**Worm gear screw jack for guided lifting tables**

**Who needs it and why**
- Builders of guided lifting tables need a compact jack that raises and lowers the table from a motor or a handwheel.
- The table runs on its own guides. These take the side loads and can hold 100 N m against turning about the lift axis.

**Market**
- 600 jacks a year, as a middle-priced industrial product.

**Load and motion**
- 16 kN, pushing or pulling, over a stroke of at least 110 mm.
- At least 9 mm/s at full load with the input at 600 rpm; up to 1,500 rpm lightly loaded; 20% duty.
- At most 1.2 mm of lift per input turn, for setting by hand.
- At most 15 N m at the input to start the full load.

**Safety**
- The motor's brake gives 8 N m. With the brake off for service, a still table must stay put.
- Limit switches end the stroke. If the upper one fails, the jack must keep its moving end in at 15 N m input.

**Must fit**
- Frame: four M12 screws, 82 mm apart across; one pair 97 mm in front of the lift axis, the other 64 mm behind.
- Frame opening: 80 mm across on the lift axis, with 150 mm free below. A dust tube may hang there from four M6 screws on a 64 mm circle.
- Table fitting: M16 × 2 male end, 27 mm long with 24 mm of thread, its tip at most 220 mm above the frame when lowered.
- Couplings: a 20 mm shaft end on each side, 32 mm long, keyed to DIN 6885; at most 230 mm overall. The far end may drive a second jack.

**Handling and surroundings**
- At most 16 kg, for lifting into the frame by hand.
- Dusty indoor workshops; no gear grease on the goods.
- Greasing from outside, at most monthly.

# The design

## What the table asks of the jack

I rate the jack at 17.8 kN, to stand above the 16 kN asked. At 600 rpm, 9 mm/s needs 0.9 mm of lift per input turn, and hand setting allows 1.2 mm. The drive must land between the two.

The load cases are:

- Push: 17.8 kN down into the frame.
- Pull: 17.8 kN up, through whatever closes the top of the gear case.
- Failed upper switch: 15 N m at the input, with the moving end against its guard.
- Two linked jacks: the first shaft passes about 26 N m.

## Using the room below the frame

The frame offers 150 mm below and only 220 mm above, which decides what travels. The safety and duty limits decide the screw.

| Option | Sized at the brief's limits | Result |
|---|---|---|
| Screw turns, nut climbs | 100 gear case + 49 nut + 110 stroke + 27 tip = 286 mm lowered | Too tall |
| Trapezoidal screw Tr 28 × 5, 5:1 worm | Screw about 34% efficient; 144 W of lifting loses about 280 W in the nut, where a ball nut loses about 16 W | Nut heats and wears |
| Ball screw 25 × 5, 5:1 worm | Five starts on a 30 mm worm give a 22.6° lead angle | Runs back when the brake is off |
| Ball screw 25 × 25, 24:1 worm, screw travels | 25 / 24 = 1.04 mm per turn; one start at 4.8° | Chosen |

The wheel turns a nut, and the screw passes through it without turning. The table's guides must hold 17.8 kN × 25 mm / 2π / 0.9 = 79 N m, within their 100 N m.

Four starts put the tracks 6.25 mm apart, which leaves room for 3.969 mm balls. With 96 loaded balls at 45° contact, each carries about 270 N.

## Holding at rest

The worm locks when mesh friction exceeds tan 4.8° × cos 20° = 0.078. Greased steel on bronze at rest is near 0.12, a margin of about 1.5. Vibration can use that up, so the brake remains the real holder. Without any friction the load would return 17.8 kN × 1.04 mm / 2π = 2.95 N m to the input. I ask for a 6.5 N m brake, and the motor has 8. For service, the manual must have the table blocked in place before the brake comes off.

## Worm and wheel

The wheel has 24 teeth of module 2.5 and the worm a 30 mm pitch diameter. Their axes are 47 mm apart, with profile shift on the wheel. The teeth wrap the worm, which spreads the contact. Backlash of 0.2 mm at the teeth is only 0.2 / 30 × 25 / 2π = 0.03 mm at the table.

Wheel torque gives 79 N m / 30 mm = 2.6 kN along the worm. Together with the tooth's radial push, the wheel sees 2.8 kN sideways. Thrust ball bearings can't take that, so the wheel's hubs run as journals: 39.94 mm in a 40 mm housing bore, and 49.9 mm in a 50 mm cap bore. The lower one carries about 1.4 kN on 40 × 6.4 mm, or 5.5 MPa. The upper has more play because the tightened nut swells it.

Two 7205 angular contact bearings carry the worm. A plain 52 mm bore runs right through the barrel, so both seats are cut in one holding. Circlips take the thrust, and shims set 0.02 to 0.08 mm of end play.

## The screw's two ends

The M16 tip has 157 mm² of stress area. At 113 MPa direct and 143 MPa in torsion, the combined stress is about 270 MPa, against about 750 MPa yield.

At the lower end, an M12 cap screw of class 12.9 holds a retainer washer, 46 mm across and 12 mm thick. At the top of the stroke the washer hangs 3.5 mm below the sole, and the screw's head 12 mm more, inside the frame's opening. The washer meets iron 3.5 mm later. At 15 N m and 56% efficiency, the best to expect once run in, the jack pushes 15 × 2π / 1.04 mm × 0.56 = 51 kN. A 16 kN pull makes that 67 kN. A countersunk screw of class 10.9 would prove only 84.3 mm² × 830 MPa × 0.8 for its head, or 56 kN; the cap screw proves 84.3 mm² × 970 MPa = 82 kN.

At 67 kN, the 18 mm of thread in the ball screw's soft end shears at 67 kN / (π × 12 × 18 / 2 mm²) = 197 MPa, of about 430. The washer bends most at its bore: about 1.7 × 67 kN / (12 mm)² = 790 MPa, of about 1,100 at 40 HRC. At 8 mm thick it would see 1,780 MPa.

Two bronze bushes, 110 mm apart between centres, take small side loads off the nut.

## Making 600 a year

A solid block for the housing, 132 × 191 × 100 mm, would weigh 18 kg before boring. That is more than the whole jack may weigh. At this volume a sand pattern pays back and a die does not.

| Piece | Material | Process | What it asks of the shape |
|---|---|---|---|
| Housing | Ductile iron | Cored sand casting, machined, painted | 1° draft from a central parting plane; fillets; machining stock |
| Cap | Cast iron | Sand casting, turned, drilled, painted | Spigot, bearing seat, hub bore and bush seat all open downward for one chucking |
| Worm shaft | Alloy steel 42CrMo4 | Turned, keyways milled, nitrided, seats ground | Thread runs out into a waist at both ends; undercuts at ground shoulders |
| Worm wheel | Bronze CuAl10 | Turned from cast tube, teeth milled, drilled | Both journals cut in one chucking; a hexagon for holding |
| Guide bush | Bronze CuSn12 | Turned from tube | Bore oversize by what the press fit closes |
| Retainer washer | Alloy steel 42CrMo4 | Turned, hardened to 40 HRC, blackened | Plain disc with a plain hole |

## Bought parts

The ball screw and nut come as a matched set, rolled and with the ends machined. Also bought are the 51110 thrust bearings, the 7205 bearings, 24 × 52 × 7 lip seals, O-rings, circlips, shims, keys, screws, the filler plug and the grease nipple.

The lip seals, the cap's O-ring and the lower hub's O-ring close the gear case at the sides, at the joint and below. Above, grease can creep past the upper journal and bush, which have no seal. The screw needs a bellows from the cap's top step to the table, to keep that grease off the goods. Lowered, the table's fitting stands only 3.5 mm above the cap, so the bellows must fold up around the fitting; its room there must still be checked. The nut has its own supply: the nipple feeds a ring channel in the cap, level with the nut's grease hole, so grease enters at any angle.

## Order of assembly

1. Press the bushes into wheel and cap.
2. Hold the wheel by its hexagon and tighten the nut, still on its screw, to 250 N m. Drill the spots and fit three dog-point set screws. Then add the upper thrust bearing and the hub's O-ring.
3. Lay the lower shim, thrust bearing and wheel into the housing.
4. Pass the worm through the barrel 6 mm off its place, clear of the teeth, and move it into mesh. Fit bearings, shims, circlips and seals from both ends.
5. Lower the cap, with its O-ring and the upper shim, over the screw and tighten six M8 screws crosswise.
6. Fit the retainer from below, then grease, plug, nipple and keys.

## Check against the brief

| Target | Verdict |
|---|---|
| 16 kN, push and pull | Rated 17.8 kN; tooth flanks estimated at 410 of 660 MPa; to be tested |
| Stroke 110 mm | Open: 112 mm up to the first upper switch, of 125 mm in the jack, but with the lower switch only 3.5 mm, or 0.13 s at 26 mm/s, above the landing on the cap; a stroke of 110 mm leaves 5.5 mm, or 0.21 s. If the drive needs more, the screw must be longer |
| 9 mm/s at 600 rpm | Met: 10.4 mm/s |
| 1,500 rpm lightly loaded | To be tested; 26 mm/s |
| 20% duty | To be tested; about 320 W lost while running, 64 W on average |
| 1.2 mm per turn | Met: 1.04 mm |
| 15 N m to start | Estimated 13 N m; to be tested |
| Guides hold 100 N m | Met at rated load: 79 N m; missed in a stall on the upper guard: up to 225 N m, less about 0.1 × 51 kN × 21.5 mm = 110 N m of friction there, which leaves about 115 N m, or about 150 N m when a 16 kN load pressing down takes its share off the guard; this needs the second upper switch described below, or stronger guides; to be tested |
| 8 N m brake | Met: 6.5 N m asked for one jack; two linked jacks return at most 5.9 N m |
| Stays put with the brake off | Margin about 1.5; to be tested |
| Upper guard at 15 N m | Met under steady torque: 51 + 16 = 67 kN with a full load pulling up, within the 82 kN proof load; impact to be tested |
| Frame holes, dust tube, M16 tip, keyed ends | Met: holes 82 mm apart, 97 mm in front and 64 mm behind; four M6 on 64 mm; M16 × 2, 27 mm long with 24 mm of thread; ends 20 × 32 mm, where 26 N m for two jacks presses the key at 2.6 kN / (2.5 × 19 mm) = 55 MPa, of about 300 |
| Opening 80 mm, 150 mm below | Met: 46 mm washer; 144 mm down to the retainer screw's head, with overrun |
| 220 mm lowered | Met: 195.5 mm |
| 230 mm across the shaft | Met: 208 mm |
| 16 kg | Estimated 13.9 kg; to be weighed |
| Dust and grease | Missed at the top, where grease can creep out towards the goods until the bellows is worked out; the seals are to be tested |
| Monthly greasing from outside | Access met; interval to be tested |
| Middle price | Not costed |

These weak spots stay open:

- There is no lower stop inside the jack; the table's fitting lands on the cap. Without a fitting the screw can run down out of its nut, so it must be tied for handling; the tie isn't in the model yet.
- The fitting must be cross-pinned, or tightened to 100 N m with high-strength thread lock. If merely seated, it can unscrew. A stall on the upper guard twists it as hard as the guides, beyond those 100 N m, so the pin or the thread lock must still be worked out for that.
- One motor on two jacks could put both torque shares into the first retainer to stop: 26 N m pushes 88 kN, or 104 kN with a full pull, more than the retainer screw's 82 kN. The manual therefore asks each machine for a second upper limit switch, wired on its own, to stop the drive before the guard; it also spares the guides a stall. At 26 mm/s the last 3.5 mm before the guard pass in 0.13 s, so the manual sets the two upper switches 13 mm and 6 mm below the top of the stroke. The second then leaves 9.5 mm, or 0.37 s; whether the drive stops within that is to be tested. The tables' builders haven't agreed to the second switch yet; without it, the retainer's screw and washer must be made stronger.
- The barrel leaves no room for a socket spanner on the front foot screws, so they need socket heads.
- The worm bearings come out only with a blind-housing puller, and are then renewed.

The model lacks the bellows, and release waits for it. Its folded length, its room around the table's fitting and its hold on the cap's step have to be worked out with the table's builder.

design.py (build123d, millimetres) builds the pieces and their assembly, and ends with product, the parts list, where each made piece names the folder of its shop programs. Its other words: bodies: what moves as one, the first standing still; joins: how the copies of a body hold; joints: a tree, each at 0 in the pose drawn; stops: copies that meet at the end of a range; couples: gears, screws, belts and cables; order: each copy with the way it comes from, and how far; show: about six seconds of the product at work; stands: false if it is held, hung or bolted down; mounted: what a wall, door or bench holds; part_of: the larger machine; carries: the load of its use; yearly: how many are made in a year; spec: the ratings, loads, sizes and flows of such a product; fills: oil, gas, sand, potting or vacuum in a vessel, not drawn; tolerances: datums, sizes and fits that matter, by piece.

FILE: design.py
"""Worm gear screw jack, 17.8 kN, 24:1. The wheel turns a ball nut; the screw, kept from turning by its guided load, rises and sinks."""
from math import acos, asin, atan, cos, pi, radians, sin, sqrt, tan

from build123d import *


RATED_LOAD, RATED_TORQUE = 17800, 13  # the torque is that at starting; full load to 600 rpm and 20% duty
EDGE, CHAMFER, LEAD_IN_L, LEAD_IN_ANGLE = 0.5, 0.8, 1.5, 30
LEAD_IN = LEAD_IN_L * tan(radians(LEAD_IN_ANGLE))
M8, M8_PITCH, M8_DRILL, M8_CLEAR, TAP_LEAD = 8, 1.25, 6.8, 9, 3
M6, M6_PITCH, M6_DRILL = 6, 1, 5
M12, M12_PITCH, M12_DRILL, M12_CLEAR = 12, 1.75, 10.2, 13.5

# Worm drive: one start of 4.8 degrees locks only at rest, so the motor's brake (6.5 N m) holds the load
CENTRES, WORM_Z = 47, 52
MODULE, TEETH, PRESSURE, BACKLASH = 2.5, 24, 20, 0.2
WORM_PITCH_D, WORM_L = 30, 40
WORM_LEAD, CLEARANCE = pi * MODULE, MODULE / 4
WORM_TIP_D, WORM_ROOT_D = WORM_PITCH_D + 2 * MODULE, WORM_PITCH_D - 2.5 * MODULE
WORM_GAP = WORM_LEAD / 2 - 2.5 * MODULE * tan(radians(PRESSURE))
WHEEL_PITCH_R, HOB_R = TEETH * MODULE / 2, WORM_TIP_D / 2 + CLEARANCE

# Bought parts
RADIAL_D, RADIAL_OD, RADIAL_W = 25, 52, 15  # angular contact bearing 7205
THRUST_D, THRUST_OD, THRUST_W = 50, 70, 14  # thrust ball bearing 51110
CLIP_T, CLIP_GROOVE_D, CLIP_GROOVE_W = 2, 55, 2.15  # circlip DIN 472
SHIM_T = 0.5  # DIN 988, chosen at assembly: the worm's for 0.02 to 0.08 of end play, the wheel's for its height and a light preload
CORD, CORD_GROOVE_W, CORD_GROOVE_D, CORD_Z = 2, 2.65, 84.8, -4  # O-ring 84 x 2
NUT_D, NUT_L, NOSE_D, NOSE_PITCH, NOSE_L = 48, 49, 40, 1.5, 18  # ball nut, its M40x1.5 nose tightened to 250 N m
FLATS, FEED_D, FEED_Z = 41, 4, 33  # spanner size of nut and wheel; the nut's grease hole
SET_D, SET_PITCH, SET_L, SET_SCREWS = 5, 0.8, 6, 3  # set screws ISO 4028
DOG_D, DOG_L = 3.5, 1.5  # their points, in spots drilled into the soft nose before the bearing goes on
NIPPLE_L = 5.5  # thread of the grease nipple DIN 71412 A M6, at the cap's back
SEAL_D, SEAL_W = 24, 7  # lip seal, on a step under the bearing's bore; drawn as it sits, without its oversize and lip preload
KEY_W, KEY_L, KEY_DEPTH = 6, 25, 3.5  # parallel key DIN 6885 A
PLUG_D, PLUG_PITCH, PLUG_L, PLUG_PROUD = 10, 1, 8, 3  # socket plug DIN 906 with sealant; its taper is drawn straight

# Worm shaft, from its middle
SHAFT_L, END_D, END_X, KEY_X, KEY_ANGLE = 208, 20, 72, 88, 125  # keyed shaft 20
JOURNAL_D, KEYWAY_W = RADIAL_D + 0.01, KEY_W - 0.03  # k6, P9
NECK_D, COLLAR_D, COLLAR_X, BEARING_X, STEP_X, CENTRE_L = 23.5, 31, 36, 40, 56.5, 4
UNDERCUT, UNDERCUT_L, UNDERCUT_R = 0.3, 2.5, 0.5  # DIN 509 E at the ground shoulders
CLIP_X = BEARING_X + RADIAL_W + SHIM_T

# Wheel, from the worm's level. Its hubs run in bores of housing and cap, which take the side force of the mesh
WHEEL_OD, THROAT_R, FACE_W, SHOULDER_D, SHOULDER_Z, SEAT_L = 70, 13, 22, 62, 14, 6
HUB_LOW, HUB_TOP, WHEEL_BORE, NOSE_BORE_L, SET_Z = -39.5, 42, 29, 22, 28
LOW_BORE, TOP_BORE, LOW_PLAY, TOP_PLAY = 40, 50, 0.06, 0.1  # the upper journal swells when the nut is tightened in it
HUB_GROOVE_D, HUB_CORD_Z = 36.6, -36.5  # O-ring 36 x 2, which shuts the gear case below
HEX_D, HEX_Z = 48, -27.5  # the hexagon that holds the wheel while the nut is tightened
WAY_D, WAY_DEPTH = 5, 1  # grease ways along the upper journal, to the thrust bearing

# Housing: a casting that parts in the plane x = 0
DRAFT, ROOT_R = 1, 3
FOOT_W, FOOT_T, FOOT_FRONT, FOOT_R = 116, 18.5, 113, 7
BOLT_D, BOLT_X, BOLT_FRONT = 14.5, 41, 97  # for M12
FOOT_BACK, BOLT_BACK = 78, 64
CHAMBER_OD, TOP, BARREL_D, BARREL_L = 122, 100, 83, 132
PAD_W, PAD_OUT, PAD_LEAN, PAD_TOP = 43, 43.5, 18, 81
RIVET_D, RIVET_DEPTH, RIVETS = 2, 5, [(-17.5, -18), (17.5, -18), (-3, -7)]
FILLER_D, FILLER_L, FILLER_OUT, FILLER_ANGLE = 20, 10, 44.5, 53
CHAMBER_D, CHAMBER_Z, REGISTER_D, REGISTER_L = 84, 27, 88, 9
RECESS_D, RECESS_L = 49, 12
TUBE_SCREWS, TUBE_PCD, TUBE_TAP_L = 4, 64, 10  # M6 in the sole, for the flange of a protection tube
WASHER_ROOM_D = THRUST_OD + 0.4  # the seat washers centre themselves on the balls
SEAT_Z = WORM_Z - SHOULDER_Z - THRUST_W - SHIM_T
SEAL_X = BARREL_L / 2 - SEAL_W - EDGE

# Cap, from the joint face
FLANGE_D, FLANGE_T, BOSS_D, BOSS_H, STEP_D, CAP_H = 124, 13, 77, 52, 45, 65
CAP_SCREWS, CAP_PCD, CAP_TAP_L = 6, 106, 14.5
SPIGOT_D, SPIGOT_L, SKIRT_D, SKIRT_L = REGISTER_D - 0.04, 8, 80, 23
ROOM_H, LIP, PASS_D = 46, 2, 27
CHANNEL_D, CHANNEL_W = 55, 6  # ring channel from the nipple to the nut's grease hole
CHANNEL_Z = WORM_Z + HUB_TOP + FEED_Z - TOP
CAP_SEAT = WORM_Z + SHOULDER_Z + THRUST_W + SHIM_T - TOP

# Guide bushes, in the cap and in the wheel
BUSH_D, BUSH_OD, BUSH_L, BUSH_PRESS = 25.1, 32, 12, 0.06  # the bore closes by 0.05 when pressed in
BUSH_Z, BUSH_ENTRY_D = -FACE_W / 2, 33

# Ball screw, from its lower end: rolled SCM450, tracks at 58 to 62 HRC, ends soft, sold with its nut and matched balls
SCREW_D, LEAD, STARTS, SCREW_L = 25, 25, 4, 285
STROKE, OVERRUN = 125, 3.5  # at most between the machine's limit switches, and beyond each end
BALL_D, BALL_PCD, BALL_PLAY, TRACK_R, CONTACT, CREST_R = 3.969, 26, 0.01, 2.15, 45, 0.7
# The load's fitting must hold 80 N m: it is cross-pinned to the tip, or tightened to 100 N m with high-strength thread lock
TIP_D, TIP_PITCH, TIP_L, TIP_EDGE, TIP_R, RUN_OUT = 16, 2, 27, 1.2, 0.8, 3  # M16
RETAINER_D, RETAINER_T, END_TAP_L = 46, 12, 20
LAND_D, PITCH, HELIX, SCREW_Z = SCREW_D - 0.1, LEAD / STARTS, atan(LEAD / pi / BALL_PCD), RECESS_L - OVERRUN
SOLE_Z = RETAINER_T + M12 - SCREW_Z  # the sole's level in the assembly, which has the retainer screw's head at 0

UP, DOWN = (Align.CENTER, Align.CENTER, Align.MIN), (Align.CENTER, Align.CENTER, Align.MAX)
BARREL = Plane.YZ.shift_origin((0, -CENTRES, WORM_Z))
PAD = Plane(BARREL.origin, (1, 0, 0), (0, -cos(radians(PAD_LEAN)), sin(radians(PAD_LEAN)))).offset(PAD_OUT)
FILLER = Plane(BARREL.origin, (1, 0, 0), (0, -cos(radians(FILLER_ANGLE)), sin(radians(FILLER_ANGLE)))).offset(FILLER_OUT)
NIPPLE = Plane((0, BOSS_D / 2, CHANNEL_Z), (1, 0, 0), (0, 1, 0))
WAYS = [place.position for place in PolarLocations((TOP_BORE + WAY_D) / 2 - WAY_DEPTH, SET_SCREWS, 180 / SET_SCREWS)]
BOLTS = [(side * BOLT_X, y) for y in (-BOLT_FRONT, BOLT_BACK) for side in (-1, 1)]


def turned(outline):
    """Revolves an outline of (radius, z) about Z; a third number rounds that corner."""
    with BuildPart() as part:
        with BuildSketch(Plane.XZ) as section:
            Polygon(*[corner[:2] for corner in outline], align=None)
            for r, z, radius in (corner for corner in outline if len(corner) == 3):
                fillet(section.vertices().sort_by_distance((r, z))[0], radius)
        revolve(axis=Axis.Z)
    return part.part


def ring(bore, outside, width, edge=0):
    with BuildPart() as part:
        Cylinder(outside / 2, width, align=UP)
        Hole(bore / 2)
        if edge:
            chamfer(part.edges().filter_by(GeomType.CIRCLE), edge)
    return part.part


def drilled(d, depth):
    """A blind hole down from z = 0, with the drill's point."""
    return turned([(0, 0), (d / 2, 0), (d / 2, -depth), (0, -depth - 0.3 * d)])


def tapped(d, drill, depth):
    """A blind tapped hole down from z = 0."""
    with BuildPart() as hole:
        Cylinder(d / 2, depth, align=DOWN)
        add(drilled(drill, depth + TAP_LEAD))
    return hole.part


def one_turn(section, radius, lead):
    """A section on +X, swept along one right-hand turn."""
    return sweep(section, Helix(lead, lead, radius), is_frenet=True)


def housing_body(stock=0):
    """The outside of the casting, with stock on the sole, the top and the barrel's ends."""
    def seams(part):
        return [e for e in part.edges(Select.NEW) if e.center().X > 0.1 and e.bounding_box().min.Z > FOOT_T - 2]

    with BuildPart() as foot:
        with Locations((0, -FOOT_FRONT, FOOT_T)):
            Box(FOOT_W / 2, FOOT_FRONT + FOOT_BACK, 2 * FOOT_T, align=(Align.MIN, Align.MIN, Align.MAX))
        draft(foot.faces().filter_by(Axis.X, reverse=True), Plane.YZ, DRAFT)
        fillet(foot.faces().sort_by(Axis.X)[-1].edges().filter_by(Axis.Z), FOOT_R)
        fillet([e for e in foot.faces().sort_by(Axis.Z)[-1].edges() if e.center().X > 1], 2)
    with BuildPart() as pad:
        with BuildSketch(Plane.YZ):
            low, high = (PAD.origin + PAD.y_dir * (z - PAD.origin.Z) / PAD.y_dir.Z for z in (0, PAD_TOP))
            Polygon((low.Y, 0), (-CENTRES, 0), (-CENTRES, PAD_TOP), (high.Y, PAD_TOP), align=None)
        extrude(amount=PAD_W / 2)
        draft(pad.faces().filter_by(Axis.X, reverse=True), Plane.YZ, DRAFT)
        fillet(pad.faces().sort_by(Axis.Z)[-1].edges().sort_by(Axis.Y)[0], 4)
        fillet([e for e in pad.faces().sort_by(Axis.X)[-1].edges() if e.center().Z > 1 and e.center().Y < -CENTRES - 1], 1.5)
    with BuildPart() as body:
        with Locations((0, 0, TOP + stock)):
            Cylinder(CHAMBER_OD / 2, TOP + FOOT_T, rotation=(0, 0, 180), align=DOWN)
        with Locations(BARREL):
            length = BARREL_L / 2 + stock
            Cone(BARREL_D / 2, BARREL_D / 2 - length * tan(radians(DRAFT)), length, align=UP)
        split(bisect_by=Plane.YZ)
        fillet(body.edges().filter_by(GeomType.BSPLINE), ROOT_R + 1)
        add(foot.part)
        fillet([e for e in seams(body) if not -CENTRES < e.center().Y < 0], ROOT_R)
        add(pad.part)
        fillet(seams(body), ROOT_R - 1)
        split(bisect_by=Plane.XY.offset(-stock))
        mirror(about=Plane.YZ)
        with Locations(FILLER):
            Cone(FILLER_D / 2 + 2, FILLER_D / 2, FILLER_L, align=DOWN)
    return body.part


def make_housing():
    register, journal = REGISTER_D / 2, LOW_BORE / 2
    chamber = turned([(0, 0), (RECESS_D / 2, 0), (RECESS_D / 2, RECESS_L), (journal, RECESS_L), (journal, SEAT_Z - LEAD_IN_L),
                      (journal + LEAD_IN, SEAT_Z), (WASHER_ROOM_D / 2, SEAT_Z), (WASHER_ROOM_D / 2, CHAMBER_Z),
                      (CHAMBER_D / 2, CHAMBER_Z, ROOT_R), (CHAMBER_D / 2, TOP - REGISTER_L), (register, TOP - REGISTER_L),
                      (register, TOP - LEAD_IN_L), (register + LEAD_IN, TOP), (0, TOP)])
    with BuildPart() as housing:
        add(housing_body())
        add(chamber, mode=Mode.SUBTRACT)
        with Locations(BARREL):
            Cylinder(RADIAL_OD / 2, BARREL_L, mode=Mode.SUBTRACT)
        with Locations(BARREL, BARREL.reverse()):
            with Locations((0, 0, CLIP_X + CLIP_T)):
                Cylinder(CLIP_GROOVE_D / 2, CLIP_GROOVE_W, align=DOWN, mode=Mode.SUBTRACT)
            with Locations((0, 0, BARREL_L / 2)):
                Cone(RADIAL_OD / 2, RADIAL_OD / 2 + LEAD_IN, LEAD_IN_L, align=DOWN, mode=Mode.SUBTRACT)
        with Locations(*BOLTS):
            Cylinder(BOLT_D / 2, FOOT_T + ROOT_R, align=UP, mode=Mode.SUBTRACT)
        with Locations((0, 0, TOP)), PolarLocations(CAP_PCD / 2, CAP_SCREWS):
            add(tapped(M8, M8_DRILL, CAP_TAP_L), mode=Mode.SUBTRACT)
        with PolarLocations(TUBE_PCD / 2, TUBE_SCREWS, 45):
            add(tapped(M6, M6_DRILL, TUBE_TAP_L), rotation=(180, 0, 0), mode=Mode.SUBTRACT)
        with Locations(FILLER):
            Cylinder(PLUG_D / 2, PLUG_L, align=DOWN, mode=Mode.SUBTRACT)
            Cylinder((PLUG_D - PLUG_PITCH) / 2, FILLER_OUT, align=DOWN, mode=Mode.SUBTRACT)
        with Locations(PAD), Locations(*RIVETS):
            add(drilled(RIVET_D, RIVET_DEPTH), mode=Mode.SUBTRACT)
    return housing.part


def make_cap():
    with BuildPart() as cap:
        with BuildSketch(Plane.XZ) as section:
            Polygon((WASHER_ROOM_D / 2, -SKIRT_L), (SKIRT_D / 2, -SKIRT_L), (SKIRT_D / 2, -SPIGOT_L), (SPIGOT_D / 2, -SPIGOT_L),
                    (SPIGOT_D / 2, 0), (FLANGE_D / 2, 0), (FLANGE_D / 2, FLANGE_T), (BOSS_D / 2, FLANGE_T), (BOSS_D / 2, BOSS_H),
                    (STEP_D / 2, BOSS_H), (STEP_D / 2, CAP_H), (PASS_D / 2, CAP_H), (PASS_D / 2, CAP_H - LIP),
                    (BUSH_OD / 2, CAP_H - LIP), (BUSH_OD / 2, ROOM_H), (TOP_BORE / 2, ROOM_H), (TOP_BORE / 2, CAP_SEAT),
                    (WASHER_ROOM_D / 2, CAP_SEAT), align=None)

            def corners(*places):
                return [section.vertices().sort_by_distance((d / 2, z))[0] for d, z in places]

            fillet(corners((BOSS_D, FLANGE_T)), ROOT_R)
            chamfer(corners((SPIGOT_D, -SPIGOT_L), (FLANGE_D, 0), (FLANGE_D, FLANGE_T), (BOSS_D, BOSS_H), (STEP_D, CAP_H),
                            (WASHER_ROOM_D, -SKIRT_L), (TOP_BORE, CAP_SEAT), (BUSH_OD, ROOM_H)), CHAMFER)
            with Locations((SPIGOT_D / 2, CORD_Z)):
                Rectangle(SPIGOT_D - CORD_GROOVE_D, CORD_GROOVE_W, mode=Mode.SUBTRACT)
            with Locations((TOP_BORE / 2, CHANNEL_Z)):
                Rectangle(CHANNEL_D - TOP_BORE, CHANNEL_W, mode=Mode.SUBTRACT)
        revolve(axis=Axis.Z)
        with PolarLocations(CAP_PCD / 2, CAP_SCREWS):
            Hole(M8_CLEAR / 2)
        with Locations(NIPPLE):
            Cylinder(M6 / 2, NIPPLE_L + 2 * M6_PITCH, align=DOWN, mode=Mode.SUBTRACT)
            Cylinder(M6_DRILL / 2, (BOSS_D - TOP_BORE) / 2, align=DOWN, mode=Mode.SUBTRACT)
    return cap.part


WORM_WAIST = [(WORM_TIP_D / 2, WORM_L / 2 - 3), (NECK_D / 2, WORM_L / 2 + 3), (NECK_D / 2, COLLAR_X - 4), (COLLAR_D / 2, COLLAR_X)]


def worm_seats(stock=0):
    """The bearing's seat, the seal's track and the shaft end as (radius, z)."""
    def undercut(d, z):
        r, ramp = d / 2, UNDERCUT_L / 2
        return [(r - UNDERCUT, z, UNDERCUT_R), (r - UNDERCUT, z + ramp), (r + stock, z + UNDERCUT_L + ramp * stock / UNDERCUT)]

    def lead_in(d, z, angle):
        slope = tan(radians(angle))
        return [(d / 2 + stock, z - LEAD_IN_L - stock / slope), (d / 2 - LEAD_IN_L * slope, z)]

    return [*undercut(JOURNAL_D, BEARING_X), (JOURNAL_D / 2 + stock, STEP_X - LEAD_IN_L), (SEAL_D / 2 + stock, STEP_X),
            *lead_in(SEAL_D, END_X, 20), *undercut(END_D, END_X), *lead_in(END_D, SHAFT_L / 2, 30)]


def make_worm():
    half = [*WORM_WAIST, (COLLAR_D / 2, BEARING_X), *worm_seats(), (CENTRE_L * tan(radians(30)), SHAFT_L / 2), (0, SHAFT_L / 2 - CENTRE_L)]
    with BuildSketch(Plane.XZ) as gap:
        root, mouth = WORM_ROOT_D / 2, WORM_GAP / 2 + 3 * MODULE * tan(radians(PRESSURE))
        Polygon((root, -WORM_GAP / 2), (root + 3 * MODULE, -mouth), (root + 3 * MODULE, mouth), (root, WORM_GAP / 2), align=None)
    groove = one_turn(gap.sketch, WORM_PITCH_D / 2, WORM_LEAD)
    with BuildPart() as worm:
        add(turned([(r, -z, *radius) for r, z, *radius in reversed(half)] + half))
        with Locations([(0, 0, (turn + KEY_ANGLE / 360) * WORM_LEAD) for turn in range(-4, 3)]):
            add(groove, mode=Mode.SUBTRACT)
        with BuildSketch(Plane.YZ.offset(END_D / 2)):
            with Locations((0, -KEY_X), (0, KEY_X)):
                SlotOverall(KEY_L, KEYWAY_W, rotation=90)
        extrude(amount=-KEY_DEPTH, mode=Mode.SUBTRACT)
    return worm.part


def gap_flank(z, r, side):
    """The point at level z and radius r to which a hob of the worm's form, rolling with the wheel, clears a tooth gap."""
    angles = []
    for hob_r in (HOB_R - step / 10 for step in range(60)):
        y = CENTRES - sqrt(hob_r ** 2 - z ** 2)
        if y <= r:
            half = WORM_LEAD / 4 + BACKLASH / 2 - (hob_r - WORM_PITCH_D / 2) * tan(radians(PRESSURE))
            lean = side * MODULE / 2 * asin(z / hob_r)
            angles.append(abs(acos(y / r) - sqrt(r ** 2 - y ** 2) / WHEEL_PITCH_R) + (half + lean) / WHEEL_PITCH_R)
    return r * cos(max(angles)), side * r * sin(max(angles))


def tooth_gap():
    """A gap with a round root on +X, wrapped round the worm."""
    with BuildPart() as gap:
        for z in (k * (FACE_W + 1) / 6 for k in range(-3, 4)):
            root = CENTRES - sqrt(HOB_R ** 2 - z ** 2)
            lower, upper = ([gap_flank(z, root + CLEARANCE + k * MODULE / 2, side) for k in range(5)] for side in (-1, 1))
            points = [*lower[::-1], (root, (lower[0][1] + upper[0][1]) / 2), *upper]
            with BuildSketch(Plane.XY.offset(z)):
                with BuildLine():
                    add(Edge.make_spline(points, parameters=range(len(points))))
                    Polyline(upper[-1], (root + 3 * MODULE, 0), lower[-1])
                make_face()
        loft()
    return gap.part


def wheel_outlines():
    """The wheel's upper side, lower side and bore as (radius, z), each from the top down."""
    seat, shoulder, top, low = THRUST_D / 2, SHOULDER_D / 2, (TOP_BORE - TOP_PLAY) / 2, (LOW_BORE - LOW_PLAY) / 2
    step, end = [(seat, SHOULDER_Z), (shoulder, SHOULDER_Z), (shoulder, FACE_W / 2), (WHEEL_OD / 2, FACE_W / 2)], SHOULDER_Z + SEAT_L
    floor, entry, bush = HUB_TOP - NOSE_BORE_L, BUSH_ENTRY_D / 2, BUSH_OD / 2
    return ([(top - CHAMFER, HUB_TOP), (top, HUB_TOP - CHAMFER), (top, end + EDGE), (seat, end), *step],
            [*[(r, -z) for r, z in step[::-1]], (seat, 1 - end), (HEX_D / 2, -end), (HEX_D / 2, HEX_Z), (low, HEX_Z),
             (low, HUB_LOW + EDGE), (low - EDGE, HUB_LOW)],
            [(NOSE_D / 2, HUB_TOP), (NOSE_D / 2, floor), (entry, floor), (entry, BUSH_Z + BUSH_L + LEAD_IN_L), (bush, BUSH_Z + BUSH_L),
             (bush, BUSH_Z), (WHEEL_BORE / 2, BUSH_Z), (WHEEL_BORE / 2, HUB_LOW)])


def make_wheel():
    upper, lower, bore = wheel_outlines()
    gap = tooth_gap()
    with BuildPart() as wheel:
        add(turned(upper + lower + bore[::-1]))
        Torus(CENTRES, THROAT_R, mode=Mode.SUBTRACT)
        with PolarLocations(0, TEETH, 180 / TEETH):
            add(gap, mode=Mode.SUBTRACT)
        with Locations((0, 0, HUB_CORD_Z - CORD_GROOVE_W / 2)):
            add(ring(HUB_GROOVE_D, LOW_BORE, CORD_GROOVE_W), mode=Mode.SUBTRACT)
        with BuildSketch(Plane.XY.offset(-SHOULDER_Z - SEAT_L)):
            Circle(SHOULDER_D / 2)
            RegularPolygon(FLATS / 2, 6, major_radius=False, mode=Mode.SUBTRACT)
        extrude(amount=HUB_LOW, mode=Mode.SUBTRACT)
        with Locations([(way.X, way.Y, SHOULDER_Z + SEAT_L) for way in WAYS]):
            Cylinder(WAY_D / 2, HUB_TOP, align=UP, mode=Mode.SUBTRACT)
        with Locations((0, 0, SET_Z)), PolarLocations(TOP_BORE / 2, SET_SCREWS):
            Cylinder(SET_D / 2, 2 * SET_L, rotation=(0, 90, 0), mode=Mode.SUBTRACT)
    return wheel.part


def track_section():
    """One ball track, square to its helix: a gothic arch with rounded crests."""
    offset, crest = TRACK_R - BALL_D / 2 - BALL_PLAY, (SCREW_D - BALL_PCD) / 2
    with BuildSketch() as track:
        for side, mode in ((1, Mode.ADD), (-1, Mode.INTERSECT)):
            with PolarLocations(offset, 1, side * CONTACT):
                Circle(TRACK_R, mode=mode)
        with Locations((crest, 0)):
            Rectangle(2 * TRACK_R, PITCH * cos(HELIX) - EDGE, align=(Align.MIN, Align.CENTER))
        fillet(track.vertices().sort_by_distance((crest, 0))[:3].sort_by(Axis.X)[1:], CREST_R)
    return Plane((BALL_PCD / 2, 0, 0), (1, 0, 0), (0, cos(HELIX), sin(HELIX))) * track.sketch


def make_ball_screw():
    groove = one_turn(track_section(), BALL_PCD / 2, LEAD)
    land, tip, top = LAND_D / 2, TIP_D / 2, SCREW_L + TIP_L
    with BuildPart() as screw:
        add(turned([(0, 0), (land - CHAMFER, 0), (land, CHAMFER), (land, SCREW_L), (tip, SCREW_L, TIP_R),
                    (tip, top - TIP_EDGE), (tip - TIP_EDGE, top), (0, top)]))
        with Locations([(0, 0, (k + 0.5) * PITCH) for k in range(-STARTS - 1, int(SCREW_L / PITCH) + 1)]):
            add(groove, mode=Mode.SUBTRACT)
        add(tapped(M12, M12_DRILL, END_TAP_L), rotation=(180, 0, 0), mode=Mode.SUBTRACT)
    return screw.part


def make_retainer():
    return ring(M12_CLEAR, RETAINER_D, RETAINER_T, EDGE)


def make_bush():
    return ring(BUSH_D, BUSH_OD + BUSH_PRESS, BUSH_L, EDGE)


def make_ball_nut():
    """Bought with its returns and wipers; the four trains of loaded balls stand out of its bore. z = 0 at the shoulder."""
    first, per_turn, loaded = (SCREW_Z - WORM_Z - HUB_TOP + PITCH / 2) % PITCH + PITCH, 20, 24
    with BuildPart() as nut:
        Cylinder(NUT_D / 2, NUT_L, align=UP)
        chamfer(nut.edges().sort_by(Axis.Z)[-1], 1)
        Cylinder(NOSE_D / 2, NOSE_L, align=DOWN)
        Hole(BALL_PCD / 2 + 0.2)
        with Locations((0, 0, NUT_L / 4)), PolarLocations(NUT_D / 2, 2):
            Box(NUT_D - FLATS, NUT_D, NUT_L / 3, mode=Mode.SUBTRACT)
        with Locations((0, 0, FEED_Z)):
            Cylinder(FEED_D / 2, NUT_D, rotation=(-90, 0, 0), align=UP, mode=Mode.SUBTRACT)
        with Locations((0, 0, SET_Z - HUB_TOP)), PolarLocations(NOSE_D / 2, SET_SCREWS):
            Cylinder(DOG_D / 2 + 0.05, 2 * DOG_L, rotation=(0, 90, 0), mode=Mode.SUBTRACT)
        for ball in range(loaded):
            with Locations((0, 0, first + ball * LEAD / per_turn)), PolarLocations(BALL_PCD / 2, STARTS, ball * 360 / per_turn):
                Sphere(BALL_D / 2)
    return nut.part


def bearing(turning, standing, row, z, ball):
    """The two rings of a ball bearing; the row of balls is a torus on the turning one"""
    balls, race = (Pos(0, 0, z) * Torus(row / 2, d / 2) for d in (ball, ball + 0.04))
    return turning + balls, standing - race


def make_worm_bearing():
    inner, outer = ring(RADIAL_D, 34, RADIAL_W, 1), ring(42, RADIAL_OD, RADIAL_W, 1)
    return bearing(inner, outer, (RADIAL_D + RADIAL_OD) / 2, RADIAL_W / 2, 8)


def make_thrust_bearing():
    thick = 0.3 * THRUST_W
    shaft, seat = ring(THRUST_D, THRUST_OD, thick, 0.6), Pos(0, 0, THRUST_W - thick) * ring(THRUST_D + 2, THRUST_OD, thick, 0.6)
    return bearing(shaft, seat, (THRUST_D + THRUST_OD) / 2, THRUST_W / 2, 7.2)


def socket_screw(outline, key, depth):
    """A screw from its outline, which starts on the axis at the top, and its hexagon socket."""
    with BuildPart() as screw:
        add(turned(outline))
        with BuildSketch(Plane.XY.offset(outline[0][1])):
            RegularPolygon(key / 2, 6, major_radius=False)
        extrude(amount=-depth, mode=Mode.SUBTRACT)
    return screw.part


def make_cap_screw():
    return socket_screw([(0, M8), (5.8, M8), (6.5, M8 - 0.7), (6.5, 0), (M8 / 2, 0), (M8 / 2, -25), (0, -25)], 6, 4.4)


def make_retainer_screw():
    return socket_screw([(0, M12), (8.2, M12), (9, M12 - 0.8), (9, 0), (M12 / 2, 0), (M12 / 2, -30), (0, -30)], 10, 6)


def make_set_screw():
    r, dog = SET_D / 2, DOG_D / 2
    return socket_screw([(0, 0), (r - EDGE, 0), (r, -EDGE), (r, DOG_L - SET_L), (dog, DOG_L - SET_L), (dog, -SET_L), (0, -SET_L)], 2.5, 2)


def make_plug():
    r = PLUG_D / 2
    return socket_screw([(0, 0), (r - 0.6, 0), (r, -0.6), (r, 0.6 - PLUG_L), (r - 0.6, -PLUG_L), (0, -PLUG_L)], 5, 4)


def make_nipple():
    with BuildPart() as nipple:
        add(turned([(1, -NIPPLE_L), (M6 / 2, -NIPPLE_L), (M6 / 2, 3), (2.4, 4.5), (2.4, 6), (3.25, 7), (3.25, 8), (2, 10), (1, 10)]))
        with BuildSketch():
            RegularPolygon(3.5, 6, major_radius=False)
            Circle(1, mode=Mode.SUBTRACT)
        extrude(amount=3)
    return nipple.part


def make_key():
    with BuildPart() as key:
        with BuildSketch(Plane.YZ):
            SlotOverall(KEY_L, KEY_W, rotation=90)
        extrude(amount=KEY_W)
    return key.part


def make_circlip():
    r = CLIP_GROOVE_D / 2
    with BuildPart() as clip:
        with BuildSketch():
            Circle(r)
            with Locations((0, 1)):
                Circle(r - 3.7, mode=Mode.SUBTRACT)
            with PolarLocations(r - 3.6, 2, 70, 80):
                Circle(3.3)
                Circle(1.25, mode=Mode.SUBTRACT)
            with Locations((0, r)):
                Rectangle(12, 12, mode=Mode.SUBTRACT)
        extrude(amount=CLIP_T)
    return clip.part


def make_seal():
    lip, case, web, face = SEAL_D / 2, RADIAL_OD / 2, SEAL_W - 2.5, SEAL_W - 0.8
    return turned([(lip, 1), (lip + 2, 1), (lip + 3, web), (case - 2, web), (case - 2, 0), (case, 0), (case, SEAL_W),
                   (case - 3, SEAL_W), (case - 3.5, face), (lip + 3, face), (lip + 2.5, SEAL_W), (lip, SEAL_W)])


def make_o_ring(groove):
    with BuildPart() as o_ring:
        Torus((groove + CORD) / 2, CORD / 2)
    return o_ring.part


if __name__ == "__main__":
    sole = Pos(0, 0, SOLE_Z)
    worm, wheel = sole * BARREL.location * Rot(0, 0, KEY_ANGLE), sole * Pos(0, 0, WORM_Z)
    lower_end = sole * Pos(0, 0, SCREW_Z) * Rot(180, 0, 0)
    ends = [sole * BARREL.location, sole * BARREL.reverse().location]
    thrusts = [wheel * Rot(flip, 0, 0) * Pos(0, 0, SHOULDER_Z) for flip in (180, 0)]
    spots = [wheel * Pos(0, 0, SET_Z) * place * Rot(0, 90, 0) for place in PolarLocations(NOSE_D / 2 - DOG_L + SET_L, SET_SCREWS)]
    (inner, outer), (shaft_washer, seat_washer) = make_worm_bearing(), make_thrust_bearing()
    bush, key, clip, seal, shim = make_bush(), make_key(), make_circlip(), make_seal(), ring(42, RADIAL_OD - 0.2, SHIM_T)
    cap_screw, set_screw, thrust_shim = make_cap_screw(), make_set_screw(), ring(56, THRUST_OD, SHIM_T)
    assembly = Compound(children=[
        sole * make_housing(),  # Housing-1
        sole * Pos(0, 0, TOP) * make_cap(),  # Cap-1
        worm * make_worm(),  # Worm shaft-1
        wheel * make_wheel(),  # Worm wheel-1
        sole * Pos(0, 0, SCREW_Z) * make_ball_screw(),  # Ball screw-1
        wheel * Pos(0, 0, HUB_TOP) * make_ball_nut(),  # Ball nut-1
        *[sole * Pos(0, 0, z) * bush for z in (WORM_Z + BUSH_Z, TOP + CAP_H - LIP - BUSH_L)],  # Guide bush
        lower_end * make_retainer(),  # Retainer washer-1
        lower_end * Pos(0, 0, RETAINER_T) * make_retainer_screw(),  # Retainer screw-1
        *[place * shaft_washer for place in thrusts],  # Thrust bearing shaft washer
        *[place * seat_washer for place in thrusts],  # Thrust bearing seat washer
        *[place * Pos(0, 0, THRUST_W) * thrust_shim for place in thrusts],  # Thrust shim
        *[end * Pos(0, 0, BEARING_X) * inner for end in ends],  # Worm bearing inner ring
        *[end * Pos(0, 0, BEARING_X) * outer for end in ends],  # Worm bearing outer ring
        *[end * Pos(0, 0, CLIP_X - SHIM_T) * shim for end in ends],  # Worm shim
        *[end * Pos(0, 0, CLIP_X) * clip for end in ends],  # Circlip
        *[end * Pos(0, 0, SEAL_X) * seal for end in ends],  # Shaft seal
        *[worm * Pos(END_D / 2 - KEY_DEPTH, 0, z) * key for z in (KEY_X, -KEY_X)],  # Key
        sole * Pos(0, 0, TOP + CORD_Z) * make_o_ring(CORD_GROOVE_D),  # Cap O-ring-1
        wheel * Pos(0, 0, HUB_CORD_Z) * make_o_ring(HUB_GROOVE_D),  # Hub O-ring-1
        *[sole * Pos(0, 0, TOP + FLANGE_T) * place * cap_screw for place in PolarLocations(CAP_PCD / 2, CAP_SCREWS)],  # Cap screw
        *[place * set_screw for place in spots],  # Set screw
        sole * FILLER.offset(PLUG_PROUD).location * make_plug(),  # Filler plug-1
        sole * Pos(0, 0, TOP) * NIPPLE.location * make_nipple(),  # Grease nipple-1
    ])


def copies(name, count=2):
    return [f"{name}-{k + 1}" for k in range(count)]


def put(names, way, travel=120):
    return {"put": names, "from": way, "travel": travel}


def bought(name, material="steel", finish="steel", **more):
    return {"bought": name, "material": material, "finish": finish, **more}


def male(d, pitch, length):
    return [{"male": True, "d": d, "pitch": pitch, "from": [0, 0, 0], "to": [0, 0, -length]}]


RED, ABOVE, BELOW = "#e2301c paint", [0, 0, 1], [0, 0, -1]
PER_MM, TIP_Z = 360 * TEETH / LEAD, SOLE_Z + SCREW_Z + SCREW_L + TIP_L
BALL_SCREW = "rolled ball screw 25 x 25 C7, four starts, ends machined, with matched nut (M40x1.5 nose, wipers, grease hole)"
product = {
    "name": "Worm gear ball screw jack",
    "yearly": 600,
    "part_of": "guided lifting table",
    "pieces": {
        "Housing": {"folder": "housing", "material": "ductile iron", "finish": RED},
        "Cap": {"folder": "cap", "material": "cast iron", "finish": RED},
        "Worm shaft": {"folder": "worm_shaft", "material": "alloy steel 42CrMo4", "finish": "steel"},
        "Worm wheel": {"folder": "worm_wheel", "material": "bronze CuAl10", "finish": "bronze"},
        "Guide bush": {"folder": "guide_bush", "material": "bronze CuSn12", "finish": "bronze"},
        "Retainer washer": {"folder": "retainer_washer", "material": "alloy steel 42CrMo4", "finish": "blackened steel"},
        "Ball screw": bought(BALL_SCREW, "alloy steel 42CrMo4", "polished steel", hosted=True, threads=[  # its tip goes into the load's fitting
            {"male": True, "d": TIP_D, "pitch": TIP_PITCH, "from": [0, 0, SCREW_L + TIP_L], "to": [0, 0, SCREW_L + RUN_OUT]},
            {"male": False, "d": M12, "pitch": M12_PITCH, "from": [0, 0, 0], "to": [0, 0, END_TAP_L]}]),
        "Ball nut": bought(BALL_SCREW, threads=male(NOSE_D, NOSE_PITCH, NOSE_L)),
        "Thrust bearing shaft washer": bought("thrust ball bearing 51110"),
        "Thrust bearing seat washer": bought("thrust ball bearing 51110"),
        "Worm bearing inner ring": bought("angular contact ball bearing 7205"),
        "Worm bearing outer ring": bought("angular contact ball bearing 7205"),
        "Thrust shim": bought("shim DIN 988 56x70x0.5"),
        "Worm shim": bought("shim DIN 988 42x52x0.5"),
        "Circlip": bought("circlip DIN 472 52x2", "spring steel", "blackened steel", flexible=True),
        "Shaft seal": bought("lip seal TC 24x52x7 NBR", "rubber NBR", "black rubber"),
        "Key": bought("parallel key DIN 6885 A 6x6x25", "steel C45"),
        "Filler plug": bought("socket plug DIN 906 M10x1", finish=RED, threads=male(PLUG_D, PLUG_PITCH, PLUG_L)),
        "Grease nipple": bought("grease nipple DIN 71412 A M6x1", finish="zinc steel", threads=male(M6, M6_PITCH, NIPPLE_L)),
        "Hub O-ring": {"bought": "ORING 36x2", "material": "rubber NBR"},
        "Cap O-ring": {"bought": "ORING 84x2", "material": "rubber NBR"},
        "Cap screw": {"bought": "ISO4762 M8x25", "finish": RED},  # class 8.8, 25 N m, with thread lock
        "Set screw": bought("dog point set screw ISO 4028 M5x6, with thread lock", finish="blackened steel",
                            threads=male(SET_D, SET_PITCH, SET_L - DOG_L)),
        "Retainer screw": {"bought": "ISO4762 M12x30"},  # class 12.9, with thread lock
    },
    "bodies": {
        "housing": ["Housing-1"],
        "worm": ["Worm shaft-1", *copies("Key"), *copies("Worm bearing inner ring")],
        "wheel": ["Worm wheel-1", "Ball nut-1", "Guide bush-1", "Hub O-ring-1", *copies("Set screw", SET_SCREWS),
                  *copies("Thrust bearing shaft washer")],
        "screw": ["Ball screw-1", "Retainer washer-1", "Retainer screw-1"],
    },
    "joins": [["Guide bush-1", "Worm wheel-1", "press"], ["Guide bush-2", "Cap-1", "press"],
              *[[copy, "Worm shaft-1", "press"] for copy in copies("Key") + copies("Worm bearing inner ring")],
              *[[copy, "Housing-1", "press"] for copy in copies("Shaft seal")]],
    "joints": [
        {"name": "input", "type": "hinge", "on": "housing", "moves": "worm", "at": [0, -CENTRES, SOLE_Z + WORM_Z], "axis": [1, 0, 0],
         "range": [-STROKE * PER_MM, OVERRUN * PER_MM]},
        {"name": "wheel", "type": "hinge", "on": "housing", "moves": "wheel", "at": [0, 0, SOLE_Z + WORM_Z], "axis": ABOVE},
        {"name": "lift", "type": "slide", "on": "housing", "moves": "screw", "at": [0, 0, SOLE_Z + TOP], "axis": ABOVE,
         "range": [-STROKE, OVERRUN]},
    ],
    # The machine's limit switches end the stroke. The last guards are the retainer, and below the load's fitting on the cap
    "stops": [{"joint": "lift", "at": OVERRUN, "between": ["Retainer washer-1", "Housing-1"]}],
    "couples": [{"follows": "wheel", "drive": "input", "ratio": -1 / TEETH, "between": ["Worm wheel-1", "Worm shaft-1"]},
                {"follows": "lift", "drive": "wheel", "ratio": -LEAD / 360, "starts": STARTS, "between": ["Ball screw-1", "Ball nut-1"]}],
    "order": [
        {"put": ["Housing-1"]},
        put(["Thrust shim-1"], ABOVE),
        put(["Thrust bearing seat washer-1", "Thrust bearing shaft washer-1"], ABOVE),
        {"group": "wheel", "steps": [
            {"put": ["Worm wheel-1"]},
            put(["Guide bush-1"], ABOVE),
            put(["Ball nut-1", "Ball screw-1"], ABOVE),
            *[put([copy], list(place.position), 15) for copy, place in zip(copies("Set screw", SET_SCREWS), PolarLocations(1, SET_SCREWS))],
            put(["Thrust bearing shaft washer-2", "Thrust bearing seat washer-2"], ABOVE, SCREW_L),
            put(["Hub O-ring-1"], BELOW, 15)]},
        put(["@wheel"], ABOVE),
        {"put": ["Worm shaft-1"], "path": [[0, -6, 0], [SHAFT_L, 0, 0]]},
        *[put([f"{name}-{end}" for name in names], [way, 0, 0], 70) for end, way in ((1, 1), (2, -1))
          for names in (["Worm bearing inner ring", "Worm bearing outer ring"], ["Worm shim"], ["Circlip"], ["Shaft seal"])],
        {"group": "cap", "steps": [{"put": ["Cap-1"]}, put(["Guide bush-2"], BELOW), put(["Cap O-ring-1"], BELOW, 30),
                                   put(["Thrust shim-2"], BELOW, 15)]},  # grease holds the shim in its recess
        put(["@cap"], ABOVE, SCREW_L),
        put(copies("Cap screw", CAP_SCREWS), ABOVE, 30),
        put(["Retainer washer-1"], BELOW, 15),
        put(["Retainer screw-1"], BELOW, 35),
        put(["Filler plug-1"], list(FILLER.z_dir), 15),
        put(["Grease nipple-1"], list(NIPPLE.z_dir), 15),
        put(copies("Key"), [0, cos(radians(KEY_ANGLE)), sin(radians(KEY_ANGLE))], 10),
    ],
    "show": [{"move": {"input": -0.8 * STROKE * PER_MM}, "seconds": 3.5}, {"move": {"input": 0}, "seconds": 3.5}],
    "carries": [{"on": ["Ball screw-1"], "newtons": RATED_LOAD}],
    "fills": [{"in": "Housing-1", "of": "grease", "litres": 0.14}],
    "spec": {
        "size": [SHAFT_L, FOOT_FRONT + FOOT_BACK, TIP_Z],
        "rpm": 1500,
        "flows": [{"of": "grease", "in": [0, BOSS_D / 2 + 8, SOLE_Z + TOP + CHANNEL_Z],
                   "out": [0, BALL_PCD / 2 + 2, SOLE_Z + TOP + CHANNEL_Z]}],
        "mates": [*[["Worm shaft-1", "keyed shaft 20", [way * END_X, -CENTRES, SOLE_Z + WORM_Z], [way, 0, 0]] for way in (1, -1)],
                  ["Ball screw-1", "M16"]],
        "work": [{"drive": "input", "by": "motor", "out": "lift", "travel": STROKE, "newtons": RATED_LOAD, "rated": 1000 * RATED_TORQUE}],
        "loads": [{"on": "Ball screw-1", "newtons": RATED_LOAD, "way": ABOVE, "at": [0, 0, TIP_Z]},
                  {"joint": "input", "newton_metres": RATED_TORQUE}],
    },
    "tolerances": {
        "Housing": {"datums": [[0, BOLT_BACK, 0], [0, REGISTER_D / 2, TOP + CORD_Z]],
                    "features": [{"at": [BEARING_X + RADIAL_W / 2, -CENTRES - RADIAL_OD / 2, WORM_Z], "size": "H7", "position": 0.05},
                                 {"at": [0, REGISTER_D / 2, TOP + CORD_Z], "size": "H7"},
                                 {"at": [0, LOW_BORE / 2, WORM_Z + HUB_CORD_Z], "size": "H7", "position": 0.03, "ra": 0.8},
                                 {"at": [0, SHOULDER_D / 2, SEAT_Z], "place": 0.05}]},
        "Cap": {"datums": [[0, CAP_PCD / 2, 0], [0, SPIGOT_D / 2, -1]],
                "features": [{"at": [0, SPIGOT_D / 2, -1], "size": "js7"},
                             {"at": [0, TOP_BORE / 2, CAP_SEAT / 2], "size": "H7", "position": 0.03, "ra": 0.8},
                             {"at": [0, BUSH_OD / 2, CAP_H - BUSH_L], "size": "H7", "position": 0.03}]},
        "Guide bush": {"features": [{"at": [0, (BUSH_OD + BUSH_PRESS) / 2, BUSH_L / 2], "size": "js7"},
                                    {"at": [0, BUSH_D / 2, BUSH_L / 2], "size": "H8"}]},
        "Worm shaft": {"features": [{"at": [-d / 2, 0, way * z], "size": "js6", "ra": 0.4}
                                    for d, z in ((JOURNAL_D, BEARING_X + RADIAL_W / 2), (SEAL_D, SEAL_X), (END_D, KEY_X)) for way in (1, -1)]},
        "Worm wheel": {"features": [*[{"at": [0, THRUST_D / 2, way * (SHOULDER_Z + SEAT_L / 2)], "size": "js7"} for way in (1, -1)],
                                    *[{"at": [0, d / 2, z], "size": "js7", "ra": 0.8}
                                      for d, z in ((TOP_BORE - TOP_PLAY, HUB_TOP - SEAT_L), (LOW_BORE - LOW_PLAY, HEX_Z - 4))],
                                    {"at": [0, BUSH_OD / 2, BUSH_Z + BUSH_L / 2], "size": "H7"}]},
    },
    "stands": False,
    "mounted": ["Housing-1"],
}
